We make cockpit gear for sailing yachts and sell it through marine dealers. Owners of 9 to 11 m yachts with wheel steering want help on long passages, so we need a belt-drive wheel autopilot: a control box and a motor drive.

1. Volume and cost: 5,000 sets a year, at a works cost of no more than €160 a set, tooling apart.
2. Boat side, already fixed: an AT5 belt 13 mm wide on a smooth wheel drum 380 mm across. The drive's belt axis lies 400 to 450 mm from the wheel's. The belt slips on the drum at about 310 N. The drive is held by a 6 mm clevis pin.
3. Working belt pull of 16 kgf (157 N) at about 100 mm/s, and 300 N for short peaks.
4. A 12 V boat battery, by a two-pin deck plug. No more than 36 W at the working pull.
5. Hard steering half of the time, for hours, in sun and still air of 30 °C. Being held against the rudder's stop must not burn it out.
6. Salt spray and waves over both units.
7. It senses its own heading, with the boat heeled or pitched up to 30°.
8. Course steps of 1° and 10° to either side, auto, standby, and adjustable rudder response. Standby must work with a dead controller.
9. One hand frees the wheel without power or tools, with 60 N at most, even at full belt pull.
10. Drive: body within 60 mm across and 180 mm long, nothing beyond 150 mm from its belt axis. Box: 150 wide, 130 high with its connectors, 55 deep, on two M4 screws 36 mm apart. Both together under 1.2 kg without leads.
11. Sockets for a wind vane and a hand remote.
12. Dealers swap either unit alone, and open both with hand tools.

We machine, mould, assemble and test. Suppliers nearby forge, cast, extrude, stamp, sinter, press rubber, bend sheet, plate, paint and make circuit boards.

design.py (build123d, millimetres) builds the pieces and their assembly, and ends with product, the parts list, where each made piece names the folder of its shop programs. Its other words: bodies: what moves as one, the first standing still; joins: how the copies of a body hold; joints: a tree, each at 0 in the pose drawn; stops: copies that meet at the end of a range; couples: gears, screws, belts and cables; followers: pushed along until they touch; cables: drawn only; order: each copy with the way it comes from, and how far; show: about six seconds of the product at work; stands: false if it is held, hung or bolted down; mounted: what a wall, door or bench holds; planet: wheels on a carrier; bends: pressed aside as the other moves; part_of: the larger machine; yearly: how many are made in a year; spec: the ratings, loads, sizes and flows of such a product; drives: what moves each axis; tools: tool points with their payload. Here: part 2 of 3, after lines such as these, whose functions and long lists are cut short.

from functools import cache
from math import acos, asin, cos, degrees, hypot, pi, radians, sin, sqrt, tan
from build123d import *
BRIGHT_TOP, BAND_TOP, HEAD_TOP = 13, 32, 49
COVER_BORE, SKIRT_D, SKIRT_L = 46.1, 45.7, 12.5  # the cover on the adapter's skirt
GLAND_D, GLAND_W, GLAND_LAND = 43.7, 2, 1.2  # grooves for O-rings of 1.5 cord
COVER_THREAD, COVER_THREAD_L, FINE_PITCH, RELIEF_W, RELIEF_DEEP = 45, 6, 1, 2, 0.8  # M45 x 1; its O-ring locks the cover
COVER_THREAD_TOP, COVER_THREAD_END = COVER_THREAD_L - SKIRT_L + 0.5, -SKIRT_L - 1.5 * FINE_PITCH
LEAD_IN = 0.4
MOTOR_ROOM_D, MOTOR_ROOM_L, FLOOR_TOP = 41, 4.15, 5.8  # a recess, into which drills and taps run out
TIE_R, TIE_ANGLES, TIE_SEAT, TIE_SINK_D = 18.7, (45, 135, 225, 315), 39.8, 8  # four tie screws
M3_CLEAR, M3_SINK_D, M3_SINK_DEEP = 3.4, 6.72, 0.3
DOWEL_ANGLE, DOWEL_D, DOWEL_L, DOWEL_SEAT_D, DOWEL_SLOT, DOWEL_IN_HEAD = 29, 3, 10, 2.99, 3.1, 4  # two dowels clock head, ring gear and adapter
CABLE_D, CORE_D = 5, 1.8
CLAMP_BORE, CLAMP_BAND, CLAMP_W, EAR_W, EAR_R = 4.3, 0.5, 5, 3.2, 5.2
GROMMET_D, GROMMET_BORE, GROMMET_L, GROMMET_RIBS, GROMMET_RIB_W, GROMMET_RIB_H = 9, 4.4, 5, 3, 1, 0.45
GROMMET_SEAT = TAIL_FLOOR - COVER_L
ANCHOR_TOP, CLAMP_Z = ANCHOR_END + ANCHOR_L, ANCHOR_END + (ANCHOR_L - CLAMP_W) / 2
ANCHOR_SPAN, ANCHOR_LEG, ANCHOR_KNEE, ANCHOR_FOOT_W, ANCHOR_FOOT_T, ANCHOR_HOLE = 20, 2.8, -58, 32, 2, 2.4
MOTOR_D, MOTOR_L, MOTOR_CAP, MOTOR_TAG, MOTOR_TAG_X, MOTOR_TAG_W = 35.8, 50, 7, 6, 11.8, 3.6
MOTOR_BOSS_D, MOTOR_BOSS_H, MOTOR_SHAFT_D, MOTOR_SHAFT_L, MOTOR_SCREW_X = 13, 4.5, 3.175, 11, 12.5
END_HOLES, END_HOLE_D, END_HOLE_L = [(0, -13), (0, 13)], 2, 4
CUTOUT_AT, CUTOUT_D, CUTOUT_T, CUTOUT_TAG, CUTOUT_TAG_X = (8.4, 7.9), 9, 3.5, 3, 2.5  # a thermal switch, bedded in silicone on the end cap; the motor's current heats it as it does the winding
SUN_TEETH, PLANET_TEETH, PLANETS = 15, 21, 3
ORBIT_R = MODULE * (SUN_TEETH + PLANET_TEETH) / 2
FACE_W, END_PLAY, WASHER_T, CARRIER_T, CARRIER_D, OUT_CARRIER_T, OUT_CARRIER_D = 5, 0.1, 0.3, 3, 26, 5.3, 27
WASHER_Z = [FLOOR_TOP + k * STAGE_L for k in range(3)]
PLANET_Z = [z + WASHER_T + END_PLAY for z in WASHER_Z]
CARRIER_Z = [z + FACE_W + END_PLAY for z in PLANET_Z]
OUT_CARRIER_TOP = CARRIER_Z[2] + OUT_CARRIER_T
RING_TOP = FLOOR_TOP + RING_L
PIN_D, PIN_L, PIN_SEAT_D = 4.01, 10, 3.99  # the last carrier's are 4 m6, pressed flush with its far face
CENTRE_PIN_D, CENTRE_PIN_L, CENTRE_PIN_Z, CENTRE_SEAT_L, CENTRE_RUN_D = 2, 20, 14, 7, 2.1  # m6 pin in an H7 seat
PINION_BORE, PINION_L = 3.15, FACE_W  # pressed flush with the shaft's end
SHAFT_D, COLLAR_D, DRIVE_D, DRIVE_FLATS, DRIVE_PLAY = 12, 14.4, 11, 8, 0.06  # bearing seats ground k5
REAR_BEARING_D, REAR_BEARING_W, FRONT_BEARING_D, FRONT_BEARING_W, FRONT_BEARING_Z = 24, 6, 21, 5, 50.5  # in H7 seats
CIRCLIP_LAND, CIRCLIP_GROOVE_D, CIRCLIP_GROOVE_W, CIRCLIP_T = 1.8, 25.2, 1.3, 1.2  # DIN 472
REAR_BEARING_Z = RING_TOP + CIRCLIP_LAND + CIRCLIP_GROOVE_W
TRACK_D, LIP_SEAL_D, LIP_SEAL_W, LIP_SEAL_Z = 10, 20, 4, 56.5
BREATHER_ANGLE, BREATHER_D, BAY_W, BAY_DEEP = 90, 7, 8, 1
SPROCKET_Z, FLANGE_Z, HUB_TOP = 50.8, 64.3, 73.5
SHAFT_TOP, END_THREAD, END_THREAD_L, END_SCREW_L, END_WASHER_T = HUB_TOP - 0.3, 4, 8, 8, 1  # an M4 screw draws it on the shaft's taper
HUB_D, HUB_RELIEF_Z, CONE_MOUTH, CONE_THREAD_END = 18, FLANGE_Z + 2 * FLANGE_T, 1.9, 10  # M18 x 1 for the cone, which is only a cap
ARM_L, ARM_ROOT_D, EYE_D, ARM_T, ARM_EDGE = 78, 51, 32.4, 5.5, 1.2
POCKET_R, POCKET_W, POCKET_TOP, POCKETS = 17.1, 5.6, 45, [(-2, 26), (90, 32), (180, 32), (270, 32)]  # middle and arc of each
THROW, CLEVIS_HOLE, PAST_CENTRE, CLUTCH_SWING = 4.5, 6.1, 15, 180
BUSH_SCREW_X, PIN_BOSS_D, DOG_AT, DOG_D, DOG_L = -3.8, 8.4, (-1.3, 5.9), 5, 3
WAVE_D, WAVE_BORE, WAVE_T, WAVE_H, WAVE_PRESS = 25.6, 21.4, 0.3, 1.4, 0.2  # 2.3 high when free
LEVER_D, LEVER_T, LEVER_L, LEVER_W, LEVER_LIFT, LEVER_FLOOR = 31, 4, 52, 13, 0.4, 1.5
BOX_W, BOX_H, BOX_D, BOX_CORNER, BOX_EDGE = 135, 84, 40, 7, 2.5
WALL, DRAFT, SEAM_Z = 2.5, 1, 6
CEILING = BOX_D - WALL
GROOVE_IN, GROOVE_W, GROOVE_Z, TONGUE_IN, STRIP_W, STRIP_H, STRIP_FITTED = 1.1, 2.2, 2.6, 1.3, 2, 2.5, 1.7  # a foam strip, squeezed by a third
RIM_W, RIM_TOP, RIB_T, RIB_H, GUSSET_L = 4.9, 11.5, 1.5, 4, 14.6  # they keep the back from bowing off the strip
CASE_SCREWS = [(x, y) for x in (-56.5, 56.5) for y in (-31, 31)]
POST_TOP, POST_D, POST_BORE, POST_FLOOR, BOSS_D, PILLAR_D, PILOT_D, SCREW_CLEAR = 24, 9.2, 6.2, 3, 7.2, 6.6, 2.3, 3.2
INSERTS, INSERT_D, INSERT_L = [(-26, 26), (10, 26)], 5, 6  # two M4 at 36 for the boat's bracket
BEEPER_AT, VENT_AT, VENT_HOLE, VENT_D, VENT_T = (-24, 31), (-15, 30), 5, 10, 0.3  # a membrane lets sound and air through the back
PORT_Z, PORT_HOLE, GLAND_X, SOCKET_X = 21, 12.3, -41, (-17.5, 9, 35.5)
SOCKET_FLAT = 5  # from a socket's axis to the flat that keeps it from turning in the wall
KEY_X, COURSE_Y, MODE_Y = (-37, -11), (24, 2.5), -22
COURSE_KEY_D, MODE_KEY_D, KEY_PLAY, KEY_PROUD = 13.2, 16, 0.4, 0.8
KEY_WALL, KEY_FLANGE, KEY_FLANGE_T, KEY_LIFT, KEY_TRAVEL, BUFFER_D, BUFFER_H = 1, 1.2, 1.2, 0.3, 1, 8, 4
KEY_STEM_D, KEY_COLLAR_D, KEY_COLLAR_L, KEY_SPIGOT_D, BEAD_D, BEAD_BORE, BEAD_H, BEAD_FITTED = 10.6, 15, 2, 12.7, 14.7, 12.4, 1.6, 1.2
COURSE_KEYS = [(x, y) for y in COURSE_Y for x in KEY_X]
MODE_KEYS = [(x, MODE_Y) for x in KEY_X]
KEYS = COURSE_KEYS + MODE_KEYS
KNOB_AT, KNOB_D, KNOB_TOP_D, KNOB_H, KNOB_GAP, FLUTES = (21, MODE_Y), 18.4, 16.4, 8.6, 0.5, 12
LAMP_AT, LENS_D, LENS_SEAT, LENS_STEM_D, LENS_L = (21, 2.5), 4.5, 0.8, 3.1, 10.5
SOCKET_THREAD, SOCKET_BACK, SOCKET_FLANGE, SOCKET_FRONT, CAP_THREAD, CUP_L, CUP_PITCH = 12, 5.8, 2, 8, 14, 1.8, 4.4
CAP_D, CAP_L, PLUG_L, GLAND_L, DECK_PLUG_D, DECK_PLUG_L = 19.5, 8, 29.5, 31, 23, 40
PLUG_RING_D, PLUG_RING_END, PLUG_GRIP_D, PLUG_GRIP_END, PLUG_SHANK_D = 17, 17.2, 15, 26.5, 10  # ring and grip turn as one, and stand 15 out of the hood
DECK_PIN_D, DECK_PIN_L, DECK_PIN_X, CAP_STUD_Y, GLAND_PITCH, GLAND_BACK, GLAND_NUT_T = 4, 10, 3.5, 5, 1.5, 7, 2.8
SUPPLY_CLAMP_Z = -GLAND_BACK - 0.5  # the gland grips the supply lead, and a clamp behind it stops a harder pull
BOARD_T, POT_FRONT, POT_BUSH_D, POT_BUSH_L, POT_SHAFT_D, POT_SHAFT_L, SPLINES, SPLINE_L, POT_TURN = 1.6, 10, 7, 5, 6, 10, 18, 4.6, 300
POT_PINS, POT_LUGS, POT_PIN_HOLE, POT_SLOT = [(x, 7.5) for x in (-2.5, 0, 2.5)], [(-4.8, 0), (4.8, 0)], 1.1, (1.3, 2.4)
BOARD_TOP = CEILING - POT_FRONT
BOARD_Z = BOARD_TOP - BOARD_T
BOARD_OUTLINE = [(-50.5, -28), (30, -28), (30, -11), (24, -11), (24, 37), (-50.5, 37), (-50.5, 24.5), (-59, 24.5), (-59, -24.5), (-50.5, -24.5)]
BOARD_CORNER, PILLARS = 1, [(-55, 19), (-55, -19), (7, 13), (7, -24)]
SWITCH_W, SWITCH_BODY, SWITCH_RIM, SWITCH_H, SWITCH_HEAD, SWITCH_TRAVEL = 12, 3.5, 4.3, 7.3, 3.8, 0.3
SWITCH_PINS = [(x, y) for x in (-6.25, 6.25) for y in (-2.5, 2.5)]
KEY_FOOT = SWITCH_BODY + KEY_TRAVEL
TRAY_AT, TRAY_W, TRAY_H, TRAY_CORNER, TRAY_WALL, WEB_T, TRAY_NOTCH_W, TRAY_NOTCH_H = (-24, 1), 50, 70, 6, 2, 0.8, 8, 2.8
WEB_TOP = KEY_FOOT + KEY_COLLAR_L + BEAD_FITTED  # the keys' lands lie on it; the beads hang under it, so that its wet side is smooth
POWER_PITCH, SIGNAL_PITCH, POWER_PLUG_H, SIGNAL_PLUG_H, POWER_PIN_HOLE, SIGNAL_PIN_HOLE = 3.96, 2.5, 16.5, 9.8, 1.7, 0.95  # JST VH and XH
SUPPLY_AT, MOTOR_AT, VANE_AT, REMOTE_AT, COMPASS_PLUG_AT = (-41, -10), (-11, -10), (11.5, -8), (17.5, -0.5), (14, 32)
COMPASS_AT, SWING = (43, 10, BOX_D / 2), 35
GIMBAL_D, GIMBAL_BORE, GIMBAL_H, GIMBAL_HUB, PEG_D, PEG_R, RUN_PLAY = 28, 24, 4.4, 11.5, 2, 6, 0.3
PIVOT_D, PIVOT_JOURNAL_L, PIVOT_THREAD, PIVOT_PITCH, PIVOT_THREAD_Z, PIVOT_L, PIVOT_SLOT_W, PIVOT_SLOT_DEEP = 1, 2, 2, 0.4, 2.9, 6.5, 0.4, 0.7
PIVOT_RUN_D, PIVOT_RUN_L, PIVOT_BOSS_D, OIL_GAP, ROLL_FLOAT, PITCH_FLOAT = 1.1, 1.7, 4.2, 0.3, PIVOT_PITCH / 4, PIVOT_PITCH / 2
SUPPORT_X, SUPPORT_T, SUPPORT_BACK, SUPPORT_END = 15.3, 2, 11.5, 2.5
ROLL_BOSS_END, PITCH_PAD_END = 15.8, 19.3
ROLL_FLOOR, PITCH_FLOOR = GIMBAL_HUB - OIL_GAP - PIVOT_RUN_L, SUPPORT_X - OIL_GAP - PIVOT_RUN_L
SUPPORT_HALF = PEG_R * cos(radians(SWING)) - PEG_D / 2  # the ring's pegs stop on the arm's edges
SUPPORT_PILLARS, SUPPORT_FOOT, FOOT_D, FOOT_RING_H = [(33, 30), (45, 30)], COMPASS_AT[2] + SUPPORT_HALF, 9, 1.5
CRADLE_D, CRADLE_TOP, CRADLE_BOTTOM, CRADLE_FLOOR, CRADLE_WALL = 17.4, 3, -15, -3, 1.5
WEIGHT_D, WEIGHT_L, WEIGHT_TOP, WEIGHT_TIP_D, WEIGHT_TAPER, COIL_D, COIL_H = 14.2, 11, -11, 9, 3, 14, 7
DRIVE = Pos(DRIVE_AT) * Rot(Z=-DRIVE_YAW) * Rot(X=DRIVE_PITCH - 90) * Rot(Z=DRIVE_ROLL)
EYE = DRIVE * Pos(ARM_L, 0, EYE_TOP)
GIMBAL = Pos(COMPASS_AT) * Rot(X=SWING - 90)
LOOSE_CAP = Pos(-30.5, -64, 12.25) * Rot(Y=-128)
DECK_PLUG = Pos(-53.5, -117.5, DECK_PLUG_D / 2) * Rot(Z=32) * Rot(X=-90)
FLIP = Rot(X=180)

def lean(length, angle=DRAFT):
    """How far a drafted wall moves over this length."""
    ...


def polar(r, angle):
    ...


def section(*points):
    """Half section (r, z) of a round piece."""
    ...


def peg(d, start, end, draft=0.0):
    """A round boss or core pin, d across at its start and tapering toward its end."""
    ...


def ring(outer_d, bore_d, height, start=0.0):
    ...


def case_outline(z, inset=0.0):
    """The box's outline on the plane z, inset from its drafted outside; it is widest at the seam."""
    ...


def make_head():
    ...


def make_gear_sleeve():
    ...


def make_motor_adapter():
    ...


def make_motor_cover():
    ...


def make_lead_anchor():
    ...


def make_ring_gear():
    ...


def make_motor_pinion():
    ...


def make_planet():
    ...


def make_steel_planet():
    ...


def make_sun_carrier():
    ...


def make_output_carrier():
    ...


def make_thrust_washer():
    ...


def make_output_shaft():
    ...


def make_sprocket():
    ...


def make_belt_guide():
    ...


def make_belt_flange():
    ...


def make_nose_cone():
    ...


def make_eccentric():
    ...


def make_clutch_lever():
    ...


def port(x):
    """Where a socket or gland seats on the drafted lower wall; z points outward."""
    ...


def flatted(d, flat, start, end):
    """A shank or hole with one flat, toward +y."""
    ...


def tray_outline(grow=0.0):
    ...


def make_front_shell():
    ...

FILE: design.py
@cache
def make_rear_shell():
    with BuildPart() as shell:
        extrude(case_outline(SEAM_Z), amount=-SEAM_Z, taper=DRAFT)
        fillet(shell.faces().sort_by(Axis.Z)[0].edges(), 1.5)
        extrude(case_outline(SEAM_Z, GROOVE_IN), amount=GROOVE_Z - SEAM_Z, taper=DRAFT / 2, mode=Mode.SUBTRACT)
        extrude(Pos(Z=GROOVE_Z - SEAM_Z) * case_outline(SEAM_Z, GROOVE_IN + GROOVE_W), amount=RIM_TOP - GROOVE_Z, taper=DRAFT)
        extrude(Pos(Z=RIM_TOP - SEAM_Z) * case_outline(SEAM_Z, RIM_W), amount=WALL - RIM_TOP, taper=DRAFT, mode=Mode.SUBTRACT)
        with BuildSketch(Plane.XY.offset(WALL)):
            with Locations(*CASE_SCREWS):
                Rectangle(GUSSET_L, RIB_T)
                Rectangle(RIB_T, GUSSET_L)
            with Locations(*[(x, 0) for x, _ in INSERTS]):
                Rectangle(RIB_T, BOX_H - 2 * RIM_W + WALL)
        extrude(amount=RIB_H, taper=DRAFT)
        with Locations(VENT_AT):
            add(peg(VENT_HOLE, 0, WALL), mode=Mode.SUBTRACT)
        with Locations(*CASE_SCREWS):
            add(peg(POST_D + 0.5, WALL, POST_TOP, 0.7))
            add(peg(POST_BORE + 0.5, 0, POST_TOP - POST_FLOOR, 0.7), mode=Mode.SUBTRACT)
            add(peg(SCREW_CLEAR, POST_TOP - POST_FLOOR, POST_TOP), mode=Mode.SUBTRACT)
            add(peg(5.2, POST_TOP - 0.8, POST_TOP), mode=Mode.SUBTRACT)  # gland for the screw's O-ring
        with Locations(*INSERTS):
            add(peg(INSERT_D + 4.4, WALL, INSERT_L + 2, DRAFT))
            add(peg(INSERT_D, 0, INSERT_L), mode=Mode.SUBTRACT)  # the insert is moulded in
    return shell.part


def key(d):
    """A key on the board's top: a flange keeps it under the face, and its stem runs through the key seal."""
    top, flange = BOX_D + KEY_PROUD - BOARD_TOP, POT_FRONT - KEY_LIFT
    under = flange - KEY_FLANGE_T
    with BuildPart() as cap:
        add(peg(d, flange, top, DRAFT))
        fillet(cap.edges().sort_by(Axis.Z)[-1], 0.7)
        add(peg(d + 2 * KEY_FLANGE, under, flange))
        add(peg(KEY_COLLAR_D, WEB_TOP, under))
        add(peg(KEY_STEM_D, WEB_TOP, KEY_FOOT, 0.6))
        chamfer(cap.edges().sort_by(Axis.Z)[0], LEAD_IN)
        add(peg(KEY_STEM_D - 2 * KEY_WALL, KEY_FOOT, SWITCH_H + BUFFER_H, DRAFT), mode=Mode.SUBTRACT)
    return cap.part


def make_course_key():
    return key(COURSE_KEY_D)


def make_mode_key():
    return key(MODE_KEY_D)


def make_key_collar():
    with BuildPart() as collar:
        add(peg(KEY_COLLAR_D, 0, KEY_COLLAR_L))
        add(peg(KEY_SPIGOT_D, KEY_COLLAR_L, KEY_COLLAR_L + BEAD_FITTED))
        chamfer(collar.edges().sort_by(Axis.Z)[-1], LEAD_IN / 2)
        add(peg(KEY_STEM_D + END_PLAY, KEY_COLLAR_L + BEAD_FITTED, 0, 0.6), mode=Mode.SUBTRACT)
    return collar.part


def make_key_seal():
    rows = (*COURSE_Y, MODE_Y)
    ribs = [(upper + lower) / 2 for upper, lower in zip(rows, rows[1:])]
    with BuildPart() as tray:
        with BuildSketch():  # a cell for each key
            with Locations(TRAY_AT):
                Rectangle(RIB_T, TRAY_H - TRAY_WALL)
            with Locations(*[(TRAY_AT[0], y) for y in ribs]):
                Rectangle(TRAY_W - TRAY_WALL, RIB_T)
        extrude(amount=WEB_TOP)
        with Locations(*[(x, y) for x, _ in (SUPPLY_AT, MOTOR_AT) for y in ribs]):
            Box(TRAY_NOTCH_W, 2 * RIB_T, 2 * TRAY_NOTCH_H, mode=Mode.SUBTRACT)
        with BuildSketch():
            add(tray_outline())
            add(tray_outline(-TRAY_WALL), mode=Mode.SUBTRACT)
        extrude(amount=POT_FRONT)
        with BuildSketch(Plane.XY.offset(WEB_TOP)):  # the web flexes with the keys
            add(tray_outline(-TRAY_WALL / 2))
        extrude(amount=-WEB_T)
        with Locations(*[(*spot, WEB_TOP - BEAD_H / 2) for spot in KEYS]):
            Cylinder(BEAD_D / 2, BEAD_H)
            Cylinder(BEAD_BORE / 2, BEAD_H, mode=Mode.SUBTRACT)
    return tray.part


def make_knob():
    under, foot = CEILING + POT_SHAFT_L - BOX_D - KNOB_GAP, CEILING + POT_SHAFT_L - SPLINE_L - BOX_D - KNOB_GAP + 0.2
    slope = degrees((KNOB_D - KNOB_TOP_D) / 2 / KNOB_H)
    with BuildPart() as knob:
        add(peg(KNOB_D, 0, KNOB_H, slope))
        fillet(knob.edges().sort_by(Axis.Z)[-1], 0.8)
        with PolarLocations(KNOB_D / 2 + 0.8, FLUTES, 180 / FLUTES):
            add(peg(2.8, -1, KNOB_H + 1).rotate(Axis.Y, -slope), mode=Mode.SUBTRACT)
        add(peg(KNOB_D - 3.6, 0, under, slope), mode=Mode.SUBTRACT)
        add(peg(POT_SHAFT_D + 3, under, foot, DRAFT))
        add(peg(POT_SHAFT_D - 0.1, foot, under, 0.55), mode=Mode.SUBTRACT)  # a 6 mm shaft with 18 splines bites here, and its split springs
        with Locations((0, KNOB_TOP_D / 4, KNOB_H)):
            Box(1, KNOB_TOP_D / 3, 0.6, mode=Mode.SUBTRACT)  # index line
    return knob.part


def make_lamp_lens():
    with BuildPart() as lens:
        add(peg(LENS_D, 0, LENS_SEAT + 0.6))
        fillet(lens.edges().sort_by(Axis.Z)[-1], 0.6)
        add(peg(LENS_STEM_D, 0, -LENS_L + LENS_SEAT, DRAFT))
    return lens.part


def plug_pins(at, ways, pitch):
    return [(at[0] + (k - (ways - 1) / 2) * pitch, at[1]) for k in range(ways)]


def make_board():
    with BuildPart() as board:
        with BuildSketch() as outline:
            Polygon(*BOARD_OUTLINE, align=None)
            fillet(outline.vertices(), BOARD_CORNER)
            with Locations(*PILLARS):
                Circle(SCREW_CLEAR / 2, mode=Mode.SUBTRACT)
            with Locations(*KEYS):
                with Locations(*SWITCH_PINS):
                    Circle(0.6, mode=Mode.SUBTRACT)
            with Locations(KNOB_AT):
                with Locations(*POT_PINS):
                    Circle(POT_PIN_HOLE / 2, mode=Mode.SUBTRACT)
                with Locations(*POT_LUGS):
                    SlotOverall(*POT_SLOT[::-1], rotation=90, mode=Mode.SUBTRACT)
            with Locations(*plug_pins(SUPPLY_AT, 2, POWER_PITCH), *plug_pins(MOTOR_AT, 2, POWER_PITCH)):
                Circle(POWER_PIN_HOLE / 2, mode=Mode.SUBTRACT)
            with Locations(*plug_pins(VANE_AT, 3, SIGNAL_PITCH), *plug_pins(REMOTE_AT, 3, SIGNAL_PITCH), *plug_pins(COMPASS_PLUG_AT, 5, SIGNAL_PITCH)):
                Circle(SIGNAL_PIN_HOLE / 2, mode=Mode.SUBTRACT)
        extrude(amount=BOARD_T)
    return board.part


# ---------------------------------------------------------------- compass
def make_gimbal_support():
    """A yoke about the compass's centre; its foot is screwed to two pillars of the front shell, and rings locate it on them."""
    out, back = SUPPORT_X + SUPPORT_T, SUPPORT_BACK + SUPPORT_T
    spots = [(x - COMPASS_AT[0], y - COMPASS_AT[1]) for x, y in SUPPORT_PILLARS]
    (left, y), (right, _) = spots
    with BuildPart() as yoke:
        with BuildSketch(Plane.XY.offset(SUPPORT_HALF)) as plan:
            with Locations((0, -SUPPORT_END)):
                Rectangle(2 * out, back + SUPPORT_END, align=(Align.CENTER, Align.MIN))
                Rectangle(2 * SUPPORT_X, SUPPORT_BACK + SUPPORT_END, align=(Align.CENTER, Align.MIN), mode=Mode.SUBTRACT)
            fillet(plan.vertices().group_by(Axis.Y)[-1], SUPPORT_T + 1)
            fillet([corner for corner in plan.vertices() if abs(corner.Y - SUPPORT_BACK) < 0.01], 1)
            Rectangle(2 * PITCH_PAD_END, 2 * SUPPORT_END)  # a pad for each pivot's thread
            Rectangle(2 * SUPPORT_X, 2 * SUPPORT_END, mode=Mode.SUBTRACT)
        extrude(amount=-2 * SUPPORT_HALF, taper=0.6)
        with BuildSketch(Plane.XY.offset(SUPPORT_HALF)):
            with Locations(((left + right) / 2, y)):
                SlotCenterToCenter(right - left, FOOT_D)
                Rectangle(right - left + FOOT_D, y - back + 1, align=(Align.CENTER, Align.MAX))
        extrude(amount=-SUPPORT_T)
        with Locations(*spots):
            add(peg(FOOT_D, SUPPORT_HALF, SUPPORT_HALF + FOOT_RING_H))
            add(peg(PILLAR_D + RUN_PLAY, SUPPORT_HALF + FOOT_RING_H, SUPPORT_HALF, 12), mode=Mode.SUBTRACT)
            add(peg(SCREW_CLEAR, SUPPORT_HALF, 0), mode=Mode.SUBTRACT)
        Cylinder(PIVOT_THREAD / 2, 3 * out, rotation=(0, 90, 0), mode=Mode.SUBTRACT)
    return yoke.part


def make_gimbal_ring():
    r, bore_r, half, end = GIMBAL_D / 2, GIMBAL_BORE / 2, GIMBAL_H / 2, SUPPORT_X + SUPPORT_T
    with BuildPart() as ring:
        revolve(section((bore_r, 0), (bore_r + 0.07, half), (r - 0.07, half), (r, 0), (r - 0.07, -half), (bore_r + 0.07, -half)))
        for side in (-1, 1):
            add(peg(PIVOT_BOSS_D, side * (r - 1), side * (SUPPORT_X - OIL_GAP)).rotate(Axis.Y, 90))
            add(peg(PIVOT_RUN_D, side * PITCH_FLOOR, side * end).rotate(Axis.Y, 90), mode=Mode.SUBTRACT)
            add(peg(PIVOT_BOSS_D, side * ROLL_BOSS_END, side * GIMBAL_HUB).rotate(Axis.X, 90))
            add(peg(PEG_D, GIMBAL_HUB, end).rotate(Axis.Y, 90).moved(Pos(Y=side * PEG_R)))
        Cylinder(PIVOT_THREAD / 2, 2 * GIMBAL_D, rotation=(90, 0, 0), mode=Mode.SUBTRACT)
    return ring.part


def make_compass_cradle():
    r, under = CRADLE_D / 2, CRADLE_FLOOR - CRADLE_WALL
    with BuildPart() as cradle:
        revolve(section((0, CRADLE_TOP), (r - 0.05, CRADLE_TOP), (r, 0), (r - lean(-CRADLE_BOTTOM, 0.55), CRADLE_BOTTOM), (0, CRADLE_BOTTOM)))
        Cylinder(PIVOT_BOSS_D / 2, 2 * (GIMBAL_HUB - OIL_GAP), rotation=(90, 0, 0))
        add(peg(COIL_D + 0.3, CRADLE_TOP, CRADLE_FLOOR, DRAFT), mode=Mode.SUBTRACT)
        add(peg(WEIGHT_D + 0.2, CRADLE_BOTTOM, WEIGHT_TOP, 0.55), mode=Mode.SUBTRACT)
        add(peg(WEIGHT_D - 1.6, WEIGHT_TOP, under, DRAFT), mode=Mode.SUBTRACT)
        for side in (-1, 1):
            add(peg(PIVOT_RUN_D, side * ROLL_FLOOR, side * GIMBAL_D).rotate(Axis.X, 90), mode=Mode.SUBTRACT)
    return cradle.part


def make_pivot_pin():
    """Its tip lies on z = 0."""
    r, thread_r, edge = PIVOT_D / 2, PIVOT_THREAD / 2, PIVOT_PITCH / 2
    with BuildPart() as pin:
        revolve(section((0, 0), (r - edge, 0), (r, edge), (r, PIVOT_JOURNAL_L), (thread_r, PIVOT_THREAD_Z), (thread_r, PIVOT_L - edge), (thread_r - edge, PIVOT_L), (0, PIVOT_L)))
        with Locations((0, 0, PIVOT_L)):
            Box(2 * PIVOT_THREAD, PIVOT_SLOT_W, 2 * PIVOT_SLOT_DEEP, mode=Mode.SUBTRACT)
    return pin.part


def make_compass_weight():
    r = WEIGHT_D / 2
    with BuildPart() as weight:
        revolve(section((0, 0), (WEIGHT_TIP_D / 2, 0), (r, WEIGHT_TAPER), (r, WEIGHT_L - LEAD_IN), (r - LEAD_IN, WEIGHT_L), (0, WEIGHT_L)))
    return weight.part


# ---------------------------------------------------------------- bought parts
def o_ring(bore_d, cord_d):
    with BuildPart() as part:
        Torus((bore_d + cord_d) / 2, cord_d / 2)
    return part.part


def dowel(d, length):
    with BuildPart() as pin:
        add(peg(d, 0, length))
        chamfer(pin.edges().filter_by(GeomType.CIRCLE), d / 10)
    return pin.part


def cap_screw(d, length, head_d, key):
    with BuildPart() as screw:
        add(dowel(d, length + 1).moved(Pos(Z=-length)))
        add(peg(head_d, 0, d))
        chamfer(screw.edges().sort_by(Axis.Z)[-1], d / 12)
        with BuildSketch(Plane.XY.offset(d)):
            RegularPolygon(key / 2, 6, major_radius=False)
        extrude(amount=-0.55 * d, mode=Mode.SUBTRACT)
    return screw.part


def make_motor_screw():
    with BuildPart() as screw:
        revolve(section((0, 0), (M3_SINK_D / 2, 0), (1.5, 1.5 - M3_SINK_D / 2), (1.5, -7.7), (1.2, -8), (0, -8)))
        with BuildSketch():
            RegularPolygon(1, 6, major_radius=False)
        extrude(amount=-1.3, mode=Mode.SUBTRACT)
    return screw.part


def tapping_screw(length):
    with BuildPart() as screw:
        revolve(section((0, 2.4), (1.8, 2.4), (2.75, 1.4), (2.75, 0), (1.45, 0), (1.45, 2.3 - length), (0.3, -length), (0, -length)))
        with Locations((0, 0, 2.4)):
            Box(3, 0.7, 2.6, mode=Mode.SUBTRACT)
            Box(0.7, 3, 2.6, mode=Mode.SUBTRACT)
    return screw.part


def make_motor():
    with BuildPart() as motor:
        add(peg(MOTOR_D, 0, MOTOR_CAP - MOTOR_L))
        fillet(motor.edges().sort_by(Axis.Z)[-1], 0.9)
        add(peg(MOTOR_D - 1, MOTOR_CAP - MOTOR_L, -MOTOR_L))
        add(peg(MOTOR_BOSS_D, -MOTOR_L - MOTOR_TAG / 2, MOTOR_BOSS_H))
        add(peg(MOTOR_SHAFT_D + 0.04, -MOTOR_BOSS_H - 1, MOTOR_BOSS_H), mode=Mode.SUBTRACT)
        with Locations(*[(side * MOTOR_TAG_X, 0, -MOTOR_L - MOTOR_TAG / 2) for side in (-1, 1)]):
            Box(0.4, MOTOR_TAG_W, MOTOR_TAG)
        with Locations((-MOTOR_SCREW_X, 0), (MOTOR_SCREW_X, 0)):
            add(peg(3, 0, -3), mode=Mode.SUBTRACT)
        with Locations(*END_HOLES):
            add(peg(END_HOLE_D, -MOTOR_L, END_HOLE_L - MOTOR_L), mode=Mode.SUBTRACT)
    return motor.part


def make_motor_shaft():
    with BuildPart() as shaft:
        add(peg(MOTOR_SHAFT_D, -MOTOR_BOSS_H - 0.9, MOTOR_SHAFT_L))
        chamfer(shaft.edges().sort_by(Axis.Z)[-1], 0.2)
    return shaft.part


def make_suppressor():
    with BuildPart() as capacitor:
        Cylinder(1.3, 5, rotation=(0, 90, 0))
        Cylinder(0.3, 2 * MOTOR_TAG_X + 2, rotation=(0, 90, 0))
        with Locations(*[(side * (MOTOR_TAG_X + 0.45), MOTOR_TAG_W / 2) for side in (-1, 1)]):  # its leads are bent along the motor's tags
            Cylinder(0.25, MOTOR_TAG_W, rotation=(90, 0, 0))
    return capacitor.part


def make_thermal_switch():
    with BuildPart() as cutout:
        add(peg(CUTOUT_D, 0, -CUTOUT_T))
        with Locations(*[(side * CUTOUT_TAG_X, 0, -CUTOUT_T - CUTOUT_TAG / 2) for side in (-1, 1)]):
            Box(1.6, 0.4, CUTOUT_TAG)
    return cutout.part


def make_lip_seal():
    """Its closed back lies on z = 0."""
    r, out = TRACK_D / 2, LIP_SEAL_D / 2
    with BuildPart() as seal:
        revolve(section((out, LIP_SEAL_W), (out, 0.4), (out - 0.3, 0), (r, 0), (r, 0.3), (r + 1, 0.8), (r, 2.9), (r + 1, 3.8), (r + 2, 3.8), (r + 2, 1.3), (out - 1.5, 1.3), (out - 1.5, LIP_SEAL_W)))
    return seal.part


def make_circlip():
    outer = CIRCLIP_GROOVE_D / 2
    with BuildPart() as clip:
        with BuildSketch():
            Circle(outer)
            with Locations((0, -0.5)):
                Circle(outer - 2.1, mode=Mode.SUBTRACT)
            with Locations((-4.6, -9.1), (4.6, -9.1)):  # lugs
                Circle(2)
                Circle(1, mode=Mode.SUBTRACT)
            Rectangle(5.2, 2 * outer, align=(Align.CENTER, Align.MAX), mode=Mode.SUBTRACT)
        extrude(amount=CIRCLIP_T)
    return clip.part


def make_wave_washer():
    wave = (WAVE_H + WAVE_PRESS - WAVE_T) / 2
    rims = [Edge.make_spline([(*polar(d / 2, a), wave + wave * cos(radians(3 * a))) for a in range(0, 360, 10)], periodic=True) for d in (WAVE_BORE, WAVE_D)]
    with BuildPart() as washer:
        extrude(Face.make_surface_from_curves(*rims), amount=WAVE_T, dir=(0, 0, 1))
    return washer.part


def make_grommet():
    """At its free size; its ribs sink into the pocket's wall and the lead."""
    wall = (GROMMET_D - GROMMET_BORE) / 2
    with BuildPart() as seal:
        with BuildSketch(Plane.XZ):
            with Locations(((GROMMET_BORE + wall) / 2, GROMMET_L / 2)):
                Rectangle(wall - 2 * GROMMET_RIB_H, GROMMET_L)
                with GridLocations(0, GROMMET_L / GROMMET_RIBS, 1, GROMMET_RIBS):
                    SlotOverall(wall, GROMMET_RIB_W)
        revolve()
    return seal.part


def make_cable_clamp():
    with BuildPart() as clamp:
        with BuildSketch():
            Circle(CLAMP_BORE / 2 + CLAMP_BAND)
            Rectangle(EAR_W, EAR_R, align=(Align.CENTER, Align.MIN))  # the ear, pinched
            Circle(CLAMP_BORE / 2, mode=Mode.SUBTRACT)
        extrude(amount=CLAMP_W)
    return clamp.part


def make_case_seal():
    """The strip, stuck round its groove with its ends glued; the tongue sinks into it."""
    inset = GROOVE_IN + (GROOVE_W - STRIP_W) / 2
    with BuildPart() as seal:
        with BuildSketch():
            add(Pos(Z=-SEAM_Z) * case_outline(SEAM_Z, inset))
            add(Pos(Z=-SEAM_Z) * case_outline(SEAM_Z, inset + STRIP_W), mode=Mode.SUBTRACT)
        extrude(amount=STRIP_H)
    return seal.part


def make_key_buffer():
    with BuildPart() as buffer:
        add(peg(BUFFER_D, 0, -BUFFER_H, 9))
    return buffer.part


def make_switch():
    with BuildPart() as switch:
        Box(SWITCH_W, SWITCH_W, SWITCH_BODY, align=(Align.CENTER, Align.CENTER, Align.MIN))
        add(peg(7, SWITCH_BODY - 1.3, SWITCH_BODY), mode=Mode.SUBTRACT)
        with Locations(*[(x, y, -1.1) for x, y in SWITCH_PINS]):
            Box(0.3, 1, 4.8)
        with Locations(*[(0, y, 1.15) for y in {y for _, y in SWITCH_PINS}]):
            Box(2 * SWITCH_PINS[-1][0], 1, 0.3)
    return switch.part


def make_switch_button():
    with BuildPart() as button:
        add(peg(6.8, SWITCH_BODY - 1, SWITCH_RIM))
        with Locations((0, 0, (SWITCH_RIM + SWITCH_H) / 2)):
            Box(SWITCH_HEAD, SWITCH_HEAD, SWITCH_H - SWITCH_RIM)
    return button.part


def make_potentiometer():
    with BuildPart() as pot:
        with Locations((0, 0.3, POT_FRONT / 2)):
            Box(9.5, 10.6, POT_FRONT)
        with Locations((0, 5.6, POT_FRONT / 2)):
            Box(8.5, 4.5, 1.6)
        with Locations(*[(x, y, 0.75) for x, y in POT_PINS]):
            Box(0.9, 0.5, 8.5)
        with Locations(*[(x, y, 3.25) for x, y in POT_LUGS]):
            Box(0.8, 1.8, POT_FRONT + 3.5)
        add(peg(POT_BUSH_D, POT_FRONT, POT_FRONT + POT_BUSH_L))
        add(peg(POT_SHAFT_D + 0.12, POT_FRONT - 2, POT_FRONT + POT_BUSH_L), mode=Mode.SUBTRACT)
    return pot.part


def make_pot_shaft():
    with BuildPart() as shaft:
        add(dowel(POT_SHAFT_D, POT_SHAFT_L + 1.95).moved(Pos(Z=POT_FRONT - 1.95)))
        with Locations((0, 0, POT_FRONT + POT_SHAFT_L - SPLINE_L / 2)):
            Box(1, 2 * POT_SHAFT_D, SPLINE_L, mode=Mode.SUBTRACT)
            with PolarLocations(POT_SHAFT_D / 2, SPLINES, 180 / SPLINES):
                Box(0.5, 0.4, SPLINE_L, mode=Mode.SUBTRACT)
    return shaft.part


def panel_nut(thread_d, flats, height):
    with BuildPart() as nut:
        with BuildSketch():
            RegularPolygon(flats / 2, 6, major_radius=False)
            Circle(thread_d / 2, mode=Mode.SUBTRACT)
        extrude(amount=height)
    return nut.part


def socket(ways):
    with BuildPart() as part:
        add(flatted(SOCKET_THREAD, SOCKET_FLAT, -SOCKET_BACK, 0))
        add(peg(17, 0, SOCKET_FLANGE))
        add(peg(CAP_THREAD, SOCKET_FLANGE, SOCKET_FRONT))
        add(peg(9, SOCKET_FLANGE, SOCKET_FRONT), mode=Mode.SUBTRACT)
        with Locations((0, 4.5, (SOCKET_FLANGE + SOCKET_FRONT) / 2)):
            Box(1.2, 2, SOCKET_FRONT - SOCKET_FLANGE)  # key
        with PolarLocations(CUP_PITCH / 2, ways):
            add(peg(1.8, -SOCKET_BACK, -SOCKET_BACK - CUP_L))
    return part.part


def make_socket_cap():
    with BuildPart() as cap:
        add(peg(CAP_D, 0, CAP_L))
        fillet(cap.edges().sort_by(Axis.Z)[-1], 1)
        with PolarLocations(CAP_D / 2 + 0.3, 18):
            add(peg(1.6, 0, CAP_L - 1.5), mode=Mode.SUBTRACT)
        add(peg(CAP_THREAD, 0, SOCKET_FRONT - SOCKET_FLANGE - 0.2), mode=Mode.SUBTRACT)
        with Locations((0, 0, CAP_L)):
            Box(12, 2.4, 2.4, mode=Mode.SUBTRACT)  # a coin turns it under the hood
        with Locations((0, CAP_STUD_Y)):
            add(peg(3, CAP_L, CAP_L + 0.6))  # stud for its cord
    return cap.part


def make_drive_plug():
    neck, r = PLUG_GRIP_END + 0.1, PLUG_SHANK_D / 2
    with BuildPart() as plug:
        revolve(section((0, SOCKET_FLANGE + 0.2), (4.4, SOCKET_FLANGE + 0.2), (4.4, SOCKET_FRONT), (6.5, SOCKET_FRONT), (6.5, SOCKET_FRONT + 2), (r, SOCKET_FRONT + 2), (r, neck),
                        (6.3, neck), (6.1, PLUG_L - 0.8), (5.3, PLUG_L), (CABLE_D / 2, PLUG_L), (CABLE_D / 2, PLUG_L - 6), (0, PLUG_L - 6)))
        with Locations((0, 4.5, SOCKET_FRONT / 2)):
            Box(1.4, 2.2, SOCKET_FRONT, mode=Mode.SUBTRACT)  # keyway
    return plug.part


def make_plug_ring():
    start, r, bore_r, taper = SOCKET_FLANGE + 0.2, PLUG_RING_D / 2, PLUG_SHANK_D / 2 + 0.1, 5
    with BuildPart() as nut:
        add(peg(PLUG_GRIP_D, PLUG_RING_END, PLUG_GRIP_END, taper))
        revolve(section((0, start), (r, start), (r, PLUG_RING_END - 0.6), (r - 0.6, PLUG_RING_END), (0, PLUG_RING_END)))
        with PolarLocations(r + 0.3, 16):
            add(peg(1.5, start, PLUG_RING_END), mode=Mode.SUBTRACT)
        add(peg(CAP_THREAD, start, SOCKET_FRONT + 2), mode=Mode.SUBTRACT)
        add(peg(2 * bore_r, start, PLUG_GRIP_END), mode=Mode.SUBTRACT)
    return nut.part


def make_cable_gland():
    with BuildPart() as gland:
        add(panel_nut(CABLE_D, 15, 4).moved(Pos(Z=1)))  # over its sealing ring
        revolve(section((CABLE_D / 2, -GLAND_BACK), (SOCKET_THREAD / 2, -GLAND_BACK), (SOCKET_THREAD / 2, 0), (7.4, 0), (7.4, 1), (6.8, 5), (6.8, 12), (4.6, 14.5), (2.9, GLAND_L), (CABLE_D / 2, GLAND_L)))
    return gland.part


def make_deck_plug():
    r = DECK_PLUG_D / 2
    with BuildPart() as plug:
        revolve(section((0, 0), (r - 1, 0), (r, -1), (r, -17), (r - 3, -20), (r - 6, -DECK_PLUG_L + 6), (4, -DECK_PLUG_L), (CABLE_D / 2, -DECK_PLUG_L),
                        (CABLE_D / 2, -DECK_PLUG_L + 8), (0, -DECK_PLUG_L + 8)))
        with PolarLocations(r + 0.5, 12, 15):
            add(peg(2.4, -3, -20), mode=Mode.SUBTRACT)
        with Locations((-DECK_PIN_X, 0), (DECK_PIN_X, 0)):
            add(peg(DECK_PIN_D, 0, -DECK_PIN_L), mode=Mode.SUBTRACT)
        with Locations((0, r - 3, 0)):
            Box(3, 3, 8, mode=Mode.SUBTRACT)  # keyway: it goes in one way only
    return plug.part


def make_deck_pin():
    with BuildPart() as pin:
        add(peg(DECK_PIN_D, -DECK_PIN_L, DECK_PIN_L))
        fillet(pin.edges().sort_by(Axis.Z)[-1], 1.2)
        with Locations((0, 0, DECK_PIN_L)):
            Box(0.6, DECK_PIN_D, DECK_PIN_L, mode=Mode.SUBTRACT)
    return pin.part


def board_header(ways, pitch, depth, height, pin=0.64):
    width = (ways - 1) * pitch + 4.9
    with BuildPart() as header:
        Box(width, depth, height, align=(Align.CENTER, Align.CENTER, Align.MIN))
        with Locations((0, 0, 2)):
            Box(width - 1.6, depth - 1.6, height, align=(Align.CENTER, Align.CENTER, Align.MIN), mode=Mode.SUBTRACT)
            with Locations((0, depth / 2, 1)):
                Box(2, 2, height, align=(Align.CENTER, Align.CENTER, Align.MIN), mode=Mode.SUBTRACT)  # keyway
        with Locations(*plug_pins((0, 0), ways, pitch)):
            Box(pin, pin, 3.4, align=(Align.CENTER, Align.CENTER, Align.MAX))
    return header.part


def board_plug(ways, pitch, depth, height):
    width = (ways - 1) * pitch + 4.9
    with BuildPart() as plug:
        with Locations((0, 0, 2)):
            Box(width - 1.7, depth - 1.7, height - 2, align=(Align.CENTER, Align.CENTER, Align.MIN))
            with Locations((0, depth / 2 - 0.6, 1.1)):
                Box(1.8, 1.2, height - 3.1, align=(Align.CENTER, Align.CENTER, Align.MIN))  # key
    return plug.part


def make_fluxgate():
    with BuildPart() as coil:
        add(peg(COIL_D, 0, COIL_H - 2))  # bobbin round the wound ring core
        for angle in (0, 90):  # two crossed sense coils
            with Locations((0, 0, COIL_H - 2)):
                Box(COIL_D - 2, 4.5, 4, rotation=(0, 0, angle))
    return coil.part


# ---------------------------------------------------------------- places and directions
def at(place, x=0.0, y=0.0, z=0.0):
    return list((place * Pos(x, y, z)).position)


def way(place, x=0.0, y=0.0, z=0.0):
    return list((place * Pos(x, y, z)).position - place.position)


def on_axis(z):
    return DRIVE * Pos(Z=z)


def orbit(stage, k):
    return DRIVE * Pos(*polar(ORBIT_R, k * 360 / PLANETS), PLANET_Z[stage])


def under_board(spot):
    return Pos(*spot, BOARD_Z) * FLIP

FORE, AFT, UP, DOWN = way(DRIVE, z=1), way(DRIVE, z=-1), [0, 0, 1], [0, 0, -1]
OUTWARD, INWARD = way(port(0), z=1), way(port(0), z=-1)
CLUTCH, POT, CUTOUT = EYE * Rot(Z=-PAST_CENTRE), Pos(*KNOB_AT, BOARD_TOP), DRIVE * Pos(*CUTOUT_AT, -MOTOR_L)

if __name__ == "__main__":
    planet, steel_planet, sun_carrier, washer, pin = make_planet(), make_steel_planet(), make_sun_carrier(), make_thrust_washer(), dowel(PIN_D, PIN_L)
    tie_screw, motor_screw, screw, case_screw = cap_screw(3, 40, 5.5, 2.5), make_motor_screw(), tapping_screw(9.5), tapping_screw(13)
    course_key, mode_key, switch, button, dowel_pin, cap = make_course_key(), make_mode_key(), make_switch(), make_switch_button(), dowel(DOWEL_D, DOWEL_L), make_socket_cap()
    body_o_ring, tie_seal, screw_o_ring, insert, nut = o_ring(43.5, 1.5), ring(7.5, 3.2, 1), o_ring(3, 1), ring(INSERT_D, 4, INSERT_L, -INSERT_L), panel_nut(SOCKET_THREAD, 15, 2.5)
    three_way, pivot, deck_pin, buffer, clamp = socket(3), make_pivot_pin(), make_deck_pin(), make_key_buffer(), make_cable_clamp()
    power_header, power_plug = board_header(2, POWER_PITCH, 8.5, 9.4, 1.14), board_plug(2, POWER_PITCH, 8.5, POWER_PLUG_H)
    signal_header, signal_plug = board_header(3, SIGNAL_PITCH, 5.8, 7), board_plug(3, SIGNAL_PITCH, 5.8, SIGNAL_PLUG_H)
    key_collar, anchor_screw = make_key_collar(), cap_screw(END_HOLE_D, 5, 3.8, 1.5)
    assembly = Compound(children=[
        Location() * make_front_shell(),  # Front shell-1
        Location() * make_rear_shell(),  # Rear shell-1
        Pos(Z=GROOVE_Z) * make_case_seal(),  # Case seal-1
        Pos(*VENT_AT, WALL) * peg(VENT_D, 0, VENT_T),  # Vent-1
        *[Pos(*spot, POST_TOP - POST_FLOOR) * FLIP * case_screw for spot in CASE_SCREWS],  # Case screw
        *[Pos(*spot, POST_TOP - 0.4) * screw_o_ring for spot in CASE_SCREWS],  # Screw O-ring
        *[Pos(*spot) * FLIP * insert for spot in INSERTS],  # Bracket insert
        Pos(Z=BOARD_Z) * make_board(),  # Board-1
        *[under_board(spot) * screw for spot in PILLARS],  # Board screw
        Pos(Z=BOARD_TOP) * make_key_seal(),  # Key seal-1
        *[Pos(*spot, BOARD_TOP) * switch for spot in KEYS],  # Switch
        *[Pos(*spot, BOARD_TOP) * button for spot in KEYS],  # Switch button
        *[Pos(*spot, BOARD_TOP) * course_key for spot in COURSE_KEYS],  # Course key
        *[Pos(*spot, BOARD_TOP) * mode_key for spot in MODE_KEYS],  # Mode key
        *[Pos(*spot, BOARD_TOP + KEY_FOOT) * key_collar for spot in KEYS],  # Key collar
        *[Pos(*spot, BOARD_TOP + SWITCH_H + BUFFER_H) * buffer for spot in KEYS],  # Key buffer
        POT * make_potentiometer(),  # Potentiometer-1
        POT * make_pot_shaft(),  # Pot shaft-1
        Pos(*KNOB_AT, BOX_D) * panel_nut(POT_BUSH_D, 10, 2),  # Pot nut-1
        Pos(*KNOB_AT, CEILING + 0.4) * o_ring(POT_BUSH_D, 1),  # Pot O-ring-1
        Pos(*KNOB_AT, BOX_D + KNOB_GAP) * make_knob(),  # Knob-1
        Pos(*LAMP_AT, BOX_D - LENS_SEAT) * make_lamp_lens(),  # Lamp lens-1
        *[under_board(spot) * power_header for spot in (SUPPLY_AT, MOTOR_AT)],  # Power header
        *[under_board(spot) * power_plug for spot in (SUPPLY_AT, MOTOR_AT)],  # Power plug
        *[under_board(spot) * signal_header for spot in (VANE_AT, REMOTE_AT)],  # Signal header
        *[under_board(spot) * signal_plug for spot in (VANE_AT, REMOTE_AT)],  # Signal plug
        under_board(COMPASS_PLUG_AT) * board_header(5, SIGNAL_PITCH, 5.8, 7),  # Compass header-1
        under_board(COMPASS_PLUG_AT) * board_plug(5, SIGNAL_PITCH, 5.8, SIGNAL_PLUG_H),  # Compass plug-1
        Pos(COMPASS_AT) * make_gimbal_support(),  # Gimbal support-1
        *[Pos(*spot, SUPPORT_FOOT - SUPPORT_T) * FLIP * screw for spot in SUPPORT_PILLARS],  # Support screw
        GIMBAL * make_gimbal_ring(),  # Gimbal ring-1
        GIMBAL * make_compass_cradle(),  # Compass cradle-1
        *[GIMBAL * turn * Pos(Z=tip) * pivot for turns, tip in (((Rot(X=-90), Rot(X=90)), ROLL_FLOOR + ROLL_FLOAT / 2), ((Rot(Y=90), Rot(Y=-90)), PITCH_FLOOR + PITCH_FLOAT / 2)) for turn in turns],  # Pivot pin
        GIMBAL * Pos(Z=WEIGHT_TOP - WEIGHT_L) * make_compass_weight(),  # Compass weight-1
        GIMBAL * Pos(Z=CRADLE_FLOOR) * make_fluxgate(),  # Fluxgate-1
        port(GLAND_X) * make_cable_gland(),  # Cable gland-1
        port(SOCKET_X[0]) * socket(2),  # Drive socket-1
        *[port(x) * three_way for x in SOCKET_X[1:]],  # Accessory socket
        port(GLAND_X) * Pos(Z=-WALL) * FLIP * panel_nut(SOCKET_THREAD, 15, GLAND_NUT_T),  # Gland nut-1
        *[port(x) * Pos(Z=-WALL) * FLIP * nut for x in SOCKET_X],  # Panel nut
        *[place * cap for place in (*[port(x) * Pos(Z=SOCKET_FLANGE + 0.2) for x in SOCKET_X[1:]], LOOSE_CAP)],  # Socket cap
        port(SOCKET_X[0]) * make_drive_plug(),  # Drive plug-1
        port(SOCKET_X[0]) * make_plug_ring(),  # Plug ring-1
        DECK_PLUG * make_deck_plug(),  # Deck plug-1
        *[DECK_PLUG * Pos(X=x) * deck_pin for x in (-DECK_PIN_X, DECK_PIN_X)],  # Deck pin
        DRIVE * make_head(),  # Head-1
        on_axis(BRIGHT_TOP) * make_gear_sleeve(),  # Gear sleeve-1
        DRIVE * make_motor_adapter(),  # Motor adapter-1
        DRIVE * make_motor_cover(),  # Motor cover-1
        *[on_axis(z + GLAND_W / 2) * body_o_ring for z in (BAND_TOP - GLAND_LAND - GLAND_W, BRIGHT_TOP + GLAND_LAND, -GLAND_LAND - GLAND_W)],  # Body O-ring
        on_axis(GROMMET_SEAT) * make_grommet(),  # Grommet-1
        DRIVE * make_lead_anchor(),  # Lead anchor-1
        *[DRIVE * Pos(*spot, -MOTOR_L - ANCHOR_FOOT_T) * FLIP * anchor_screw for spot in END_HOLES],  # Anchor screw
        *[place * clamp for place in (on_axis(CLAMP_Z) * Rot(Z=90), port(GLAND_X) * Pos(Z=SUPPLY_CLAMP_Z) * Rot(Z=90) * FLIP)],  # Cable clamp
        DRIVE * make_motor(),  # Motor-1
        DRIVE * make_motor_shaft(),  # Motor shaft-1
        DRIVE * Pos(0, -MOTOR_TAG_W / 2 - 0.3, -MOTOR_L - MOTOR_TAG + 1) * make_suppressor(),  # Suppressor-1
        CUTOUT * make_thermal_switch(),  # Thermal switch-1
        *[DRIVE * Pos(x, 0, FLOOR_TOP - M3_SINK_DEEP) * motor_screw for x in (-MOTOR_SCREW_X, MOTOR_SCREW_X)],  # Motor screw
        *[DRIVE * Pos(*polar(TIE_R, angle), TIE_SEAT + 1) * tie_screw for angle in TIE_ANGLES],  # Tie screw
        *[DRIVE * Pos(*polar(TIE_R, angle), TIE_SEAT) * tie_seal for angle in TIE_ANGLES],  # Tie seal
        *[DRIVE * Pos(*polar(TIE_R, DOWEL_ANGLE), z) * dowel_pin for z in (RING_TOP + DOWEL_IN_HEAD - DOWEL_L, 0)],  # Dowel
        on_axis(FLOOR_TOP) * make_ring_gear(),  # Ring gear-1
        on_axis(MOTOR_SHAFT_L - PINION_L) * make_motor_pinion(),  # Motor pinion-1
        *[on_axis(z) * washer for z in WASHER_Z],  # Thrust washer
        *[orbit(0, k) * planet for k in range(PLANETS)],  # Planet
        *[orbit(stage, k) * steel_planet for stage in (1, 2) for k in range(PLANETS)],  # Steel planet
        *[orbit(2, k) * Pos(Z=OUT_CARRIER_TOP - PIN_L - PLANET_Z[2]) * pin for k in range(PLANETS)],  # Planet pin
        *[on_axis(z) * sun_carrier for z in CARRIER_Z[:2]],  # Sun carrier
        on_axis(CARRIER_Z[2]) * make_output_carrier(),  # Output carrier-1
        DRIVE * make_output_shaft(),  # Output shaft-1
        on_axis(CENTRE_PIN_Z) * dowel(CENTRE_PIN_D, CENTRE_PIN_L),  # Centre pin-1
        on_axis(REAR_BEARING_Z) * ring(15.8, SHAFT_D, REAR_BEARING_W),  # Rear bearing inner-1
        on_axis(REAR_BEARING_Z) * ring(REAR_BEARING_D, 16, REAR_BEARING_W),  # Rear bearing outer-1
        on_axis(FRONT_BEARING_Z) * ring(14.9, SHAFT_D, FRONT_BEARING_W),  # Front bearing inner-1
        on_axis(FRONT_BEARING_Z) * ring(FRONT_BEARING_D, 15.1, FRONT_BEARING_W),  # Front bearing outer-1
        on_axis(REAR_BEARING_Z - CIRCLIP_GROOVE_W) * make_circlip(),  # Circlip-1
        on_axis(LIP_SEAL_Z) * make_lip_seal(),  # Lip seal-1
        DRIVE * Pos(*polar(POCKET_R, BREATHER_ANGLE), HEAD_TOP - BAY_DEEP) * peg(BREATHER_D, 0, VENT_T),  # Breather-1
        on_axis(HEAD_TOP) * make_belt_guide(),  # Belt guide-1
        DRIVE * make_sprocket(),  # Sprocket-1
        on_axis(HUB_TOP) * ring(3 * END_THREAD, 4.3, END_WASHER_T),  # End washer-1
        on_axis(HUB_TOP + END_WASHER_T) * cap_screw(END_THREAD, END_SCREW_L, 7, 3),  # End screw-1
        on_axis(FLANGE_Z) * make_belt_flange(),  # Belt flange-1
        on_axis(FLANGE_Z) * make_nose_cone(),  # Nose cone-1
        CLUTCH * make_eccentric(),  # Eccentric-1
        CLUTCH * make_clutch_lever(),  # Clutch lever-1
        CLUTCH * Pos(BUSH_SCREW_X, 0, LEVER_FLOOR) * screw,  # Clutch screw-1
        EYE * Pos(Z=-ARM_T - WAVE_H - WAVE_PRESS / 2) * make_wave_washer(),  # Wave washer-1
    ])


def copies(name, *numbers):
    return [f"{name}-{n}" for n in numbers]


def made(name, material, finish, **more):
    return {name: {"folder": name.lower().replace(" ", "_"), "material": material, "finish": finish, **more}}


def bought(name, sold_as, material, finish, grams, **more):
    return {name: {"bought": sold_as, "material": material, "finish": finish, "grams": grams, **more}}


def thread(male, d, pitch, start, end, x=0.0, y=0.0):
    return {"male": male, "d": d, "pitch": pitch, "from": [x, y, start], "to": [x, y, end]}


def pivot_threads(axis, start, end):
    """The two tapped holes that face each other on an axis."""
    return [{**thread(False, PIVOT_THREAD, PIVOT_PITCH, 0, 0), "from": list(side * start * axis.direction), "to": list(side * end * axis.direction)} for side in (-1, 1)]


def slide(name, spot, z, *travel):
    return {"name": name, "type": "slide", "on": "frame", "moves": name, "at": [*spot, z], "axis": DOWN, "range": list(travel)}


def put(names, direction=None, travel=30):
    return {"put": names if isinstance(names, list) else [names], **({"from": direction, "travel": travel} if direction else {})}


def hinge(name, on, place, axis, **more):
    return {"name": name, "type": "hinge", "on": on, "moves": name, "at": place, "axis": axis, **more}


def lead(d, finish, *points):
    """A cable through points (place, direction) of the frame."""
    return {"d": d, "finish": finish, "through": [["frame", list(place), list(direction)] for place, direction in points]}


def inner_lead(d, finish, start, pin, plug_h):
    """From the back of a socket, down past the board's edge, and up into its plug."""
    end_z, bend = BOARD_Z - plug_h, 3.1 * d
    return lead(d, finish, (start, INWARD), ((pin[0], pin[1] - bend, end_z - bend), (0, 1, 0)), ((*pin, end_z), UP))


CASE, BLACK = "#47484a plastic", "#222224 plastic"
MOTOR = "small brushed DC motor 545, closed can, five poles, 12 V, 8400 rpm"
SWITCH = "tactile switch 12 x 12 x 7.3, through-hole, square head, 2.6 N"
POTENTIOMETER = "PCB potentiometer 9 mm, 10k linear, M7 bush, sealed splined shaft 10"  # the short shaft: the usual 15 would stand out of the knob
SOCKET_THREADS = [thread(True, SOCKET_THREAD, 1, -SOCKET_BACK, 0), thread(True, CAP_THREAD, 1, SOCKET_FLANGE, SOCKET_FRONT)]
KEY_COPIES = copies("Course key", 1, 2, 3, 4) + copies("Mode key", 1, 2)
KEY_COLLARS = copies("Key collar", *range(1, 7))
KEY_NAMES = ["port 1", "starboard 1", "port 10", "starboard 10", "standby", "auto"]
PLANET_COPIES = copies("Planet", 1, 2, 3) + copies("Steel planet", *range(1, 7))
CARRIERS, CARRIER_COPIES = ["first carrier", "second carrier", "sprocket"], copies("Sun carrier", 1, 2) + ["Output carrier-1"]
PINS, ROLL_PINS, PITCH_PINS = copies("Planet pin", 1, 2, 3), copies("Pivot pin", 1, 2), copies("Pivot pin", 3, 4)
TAIL_SPLIT, SUPPLY_SPLIT = ANCHOR_TOP + 0.5, SUPPLY_CLAMP_Z - CLAMP_W - 0.5  # where the sheaths end
TAG_Z = 0.5 - MOTOR_L - MOTOR_TAG  # where the cores are soldered

product = {
    "name": "Belt-drive wheel autopilot",
    "yearly": 5000,
    "part_of": "wheel steering of a sailing yacht",
    "stands": False,
    "mounted": ["Rear shell-1", "Head-1"],
    "pieces": {
        **made("Front shell", "ASA", CASE), **made("Rear shell", "ASA", "#43322f plastic"),
        **made("Course key", "ASA", "#3e4043 plastic"), **made("Mode key", "ASA", "#e04a26 plastic"), **made("Key seal", "rubber CR", "black rubber"), **made("Key collar", "ASA", "#3e4043 plastic"),
        **made("Knob", "ASA", "#403d3d plastic"), **made("Lamp lens", "acrylic", "#2a0c0c plastic"), **made("Board", "FR4", "green"),
        **made("Gimbal support", "PBT-GF30", "white plastic", threads=pivot_threads(Axis.X, PITCH_PAD_END, SUPPORT_X)),
        **made("Gimbal ring", "ABS", "white plastic", threads=pivot_threads(Axis.Y, ROLL_BOSS_END, GIMBAL_HUB)),
        **made("Pivot pin", "brass C260", "brass", threads=[thread(True, PIVOT_THREAD, PIVOT_PITCH, PIVOT_THREAD_Z, PIVOT_L)]),
        **made("Compass cradle", "ABS", BLACK), **made("Compass weight", "brass C360", "brass"),
        **made("Head", "aluminium A380", "#454547 paint"), **made("Gear sleeve", "aluminium 6061-T6", "#8d98a6 anodised aluminium"),
        **made("Motor adapter", "aluminium 6061-T6", "bright aluminium", threads=[thread(True, COVER_THREAD, FINE_PITCH, COVER_THREAD_L - SKIRT_L, -SKIRT_L)]),
        **made("Motor cover", "ASA", "#2e2d2c plastic", threads=[thread(False, COVER_THREAD, FINE_PITCH, COVER_THREAD_TOP, COVER_THREAD_END)]),
        **made("Ring gear", "sintered steel", "steel"), **made("Motor pinion", "brass C360", "brass"), **made("Planet", "acetal (POM)", "white plastic"),
        **made("Steel planet", "sintered steel", "steel"), **made("Sun carrier", "case-hardening steel 16MnCr5", "steel"), **made("Output carrier", "alloy steel 42CrMo4", "steel"),
        **made("Thrust washer", "stainless spring steel 301", "stainless steel"), **made("Lead anchor", "PA6-GF30", BLACK), **made("Belt guide", "PBT-GF30", CASE),
        **made("Output shaft", "stainless steel 316", "stainless steel", threads=[thread(False, END_THREAD, 0.7, SHAFT_TOP, SHAFT_TOP - END_THREAD_L)]),
        **made("Sprocket", "aluminium 6063-T6", "#34353a anodised aluminium", set=True, threads=[thread(True, HUB_D, FINE_PITCH, HUB_RELIEF_Z + RELIEF_W, HUB_TOP)]),
        **made("Nose cone", "ASA", "#55524f plastic", threads=[thread(False, HUB_D, FINE_PITCH, CONE_MOUTH, CONE_THREAD_END)]),
        **made("Belt flange", "stainless steel 316", "blackened steel"), **made("Eccentric", "acetal (POM)", CASE), **made("Clutch lever", "PA6-GF30", CASE),
        "Case screw": {"bought": "TAPPING 2.9x13", "finish": "stainless steel"},
        "Board screw": {"bought": "TAPPING 2.9x9.5", "finish": "stainless steel"},
        "Clutch screw": {"bought": "TAPPING 2.9x9.5", "finish": "stainless steel"},
        "Support screw": {"bought": "TAPPING 2.9x9.5", "finish": "stainless steel"},
        "Anchor screw": {"bought": "ISO4762 M2x5", "finish": "stainless steel"},
        "End screw": {"bought": "ISO4762 M4x8", "finish": "stainless steel"},
        "Tie screw": {"bought": "ISO4762 M3x40", "finish": "stainless steel"},
        "Motor screw": {"bought": "ISO10642 M3x8", "finish": "stainless steel"},
        "Bracket insert": {"bought": "INSERT M4x6"}, "Key buffer": {"bought": "FOOT 8x4"},
        "Screw O-ring": {"bought": "ORING 3x1"}, "Pot O-ring": {"bought": "ORING 7x1"}, "Body O-ring": {"bought": "ORING 43.5x1.5"},
        "Centre pin": {"bought": "ISO2338 2x20"}, "Dowel": {"bought": "ISO2338 3x10"},
        "Rear bearing inner": {"bought": "BEARING 6901"}, "Rear bearing outer": {"bought": "BEARING 6901"},
        "Front bearing inner": {"bought": "BEARING 6801"}, "Front bearing outer": {"bought": "BEARING 6801"},
        **bought("Planet pin", "hardened dowel pin 4 m6 x 10, steel, ISO 8734", "hardened steel, 60 HRC", "ground steel", 0.98),
        **bought("Motor", MOTOR, "steel", "zinc steel", 158.4, threads=[*[thread(False, 3, 0.5, 0, -3, x) for x in (-MOTOR_SCREW_X, MOTOR_SCREW_X)],
                                                                       *[thread(False, END_HOLE_D, 0.4, -MOTOR_L, END_HOLE_L - MOTOR_L, *spot) for spot in END_HOLES]]),
        **bought("Motor shaft", MOTOR, "steel", "steel", 1),
        **bought("Suppressor", "axial ceramic capacitor 100 nF 50 V, tinned leads", "tinned copper", "#d9a441 plastic", 0.2),
        **bought("Thermal switch", "current-sensitive bimetal thermal switch (motor protector) 9 x 3.5, insulated, opens at 135 C and resets itself, 12 V 6.3 A; carries 2.6 A up to 105 C, trips on 4.9 A within 60 s at 30 C", "pps", BLACK, 0.8),
        **bought("Tie seal", "bonded seal M3, 3.2 x 7.5 x 1, stainless and nitrile", "stainless steel", "stainless steel", 0.25),
        **bought("Lip seal", "rotary shaft seal 10 x 20 x 4, type AS, nbr, stainless spring", "rubber", "black rubber", 2.3),
        **bought("Circlip", "bore circlip DIN 472 24 x 1.2, groove 25.2 x 1.3", "spring steel", "blackened spring steel", 1.38, flexible=True),
        **bought("End washer", "large or penny washer ISO7093 M4, 12 x 1, stainless", "stainless steel", "stainless steel", 0.77),
        **bought("Wave washer", "wave spring washer 25.6 x 21.4 x 0.3, free height 2.3, stainless, 30 N", "stainless spring steel", "stainless steel", 0.4, flexible=True),
        **bought("Grommet", "ribbed cable seal for a connector cavity of 8.5, 9 x 4.4 x 5, for cable of 4.6 to 5.2 mm, silicone", "silicone", "black rubber", 0.22),
        **bought("Cable clamp", "one-ear clamp 4.1 to 5.1 mm, band 5 x 0.5, stainless", "stainless steel", "stainless steel", 0.6),
        **bought("Breather", "self-adhesive pressure vent 7 mm, oil-repellent membrane on a polyester ring, IP67", "polyester", "white plastic", 0.01),
        **bought("Case seal", "self-adhesive closed-cell EPDM foam strip 2 x 2.5, 415 long", "foam", "black rubber", 0.5),
        **bought("Vent", "self-adhesive acoustic vent 10 mm, membrane on a polyester ring, IP67", "polyester", "white plastic", 0.02),
        **bought("Switch", SWITCH, "pa6", BLACK, 1.1), **bought("Switch button", SWITCH, "pom", "grey plastic", 0.15),
        **bought("Potentiometer", POTENTIOMETER, "zinc steel", "zinc steel", 3.4, threads=[thread(True, POT_BUSH_D, 0.75, POT_FRONT + 0.5, POT_FRONT + POT_BUSH_L)]),
        **bought("Pot shaft", POTENTIOMETER, "aluminium", "aluminium", 0.8),
        **bought("Pot nut", POTENTIOMETER, "nickel brass", "nickel", 0.7, threads=[thread(False, POT_BUSH_D, 0.75, 0, 2)]),
        **bought("Power header", "JST VH board connector, keyed, 2 pins at 3.96 mm, 10 A", "pa66", "white plastic", 0.8),
        **bought("Power plug", "JST VH crimp connector, keyed, 2 contacts at 3.96 mm, 10 A", "pa66", "white plastic", 1),
        **bought("Signal header", "JST XH board connector, keyed, 3 pins at 2.5 mm, 3 A", "pa66", "white plastic", 0.3),
        **bought("Signal plug", "JST XH crimp connector, keyed, 3 contacts at 2.5 mm, 3 A", "pa66", "white plastic", 0.3),
        **bought("Compass header", "JST XH board connector, keyed, 5 pins at 2.5 mm, 3 A", "pa66", "white plastic", 0.5),
        **bought("Compass plug", "JST XH crimp connector, keyed, 5 contacts at 2.5 mm, 3 A", "pa66", "white plastic", 0.5),
        **bought("Fluxgate", "ring-core fluxgate sensor with a drive coil and two sense coils, 5 V, on a polyimide flex tail", "copper", "copper", 4),
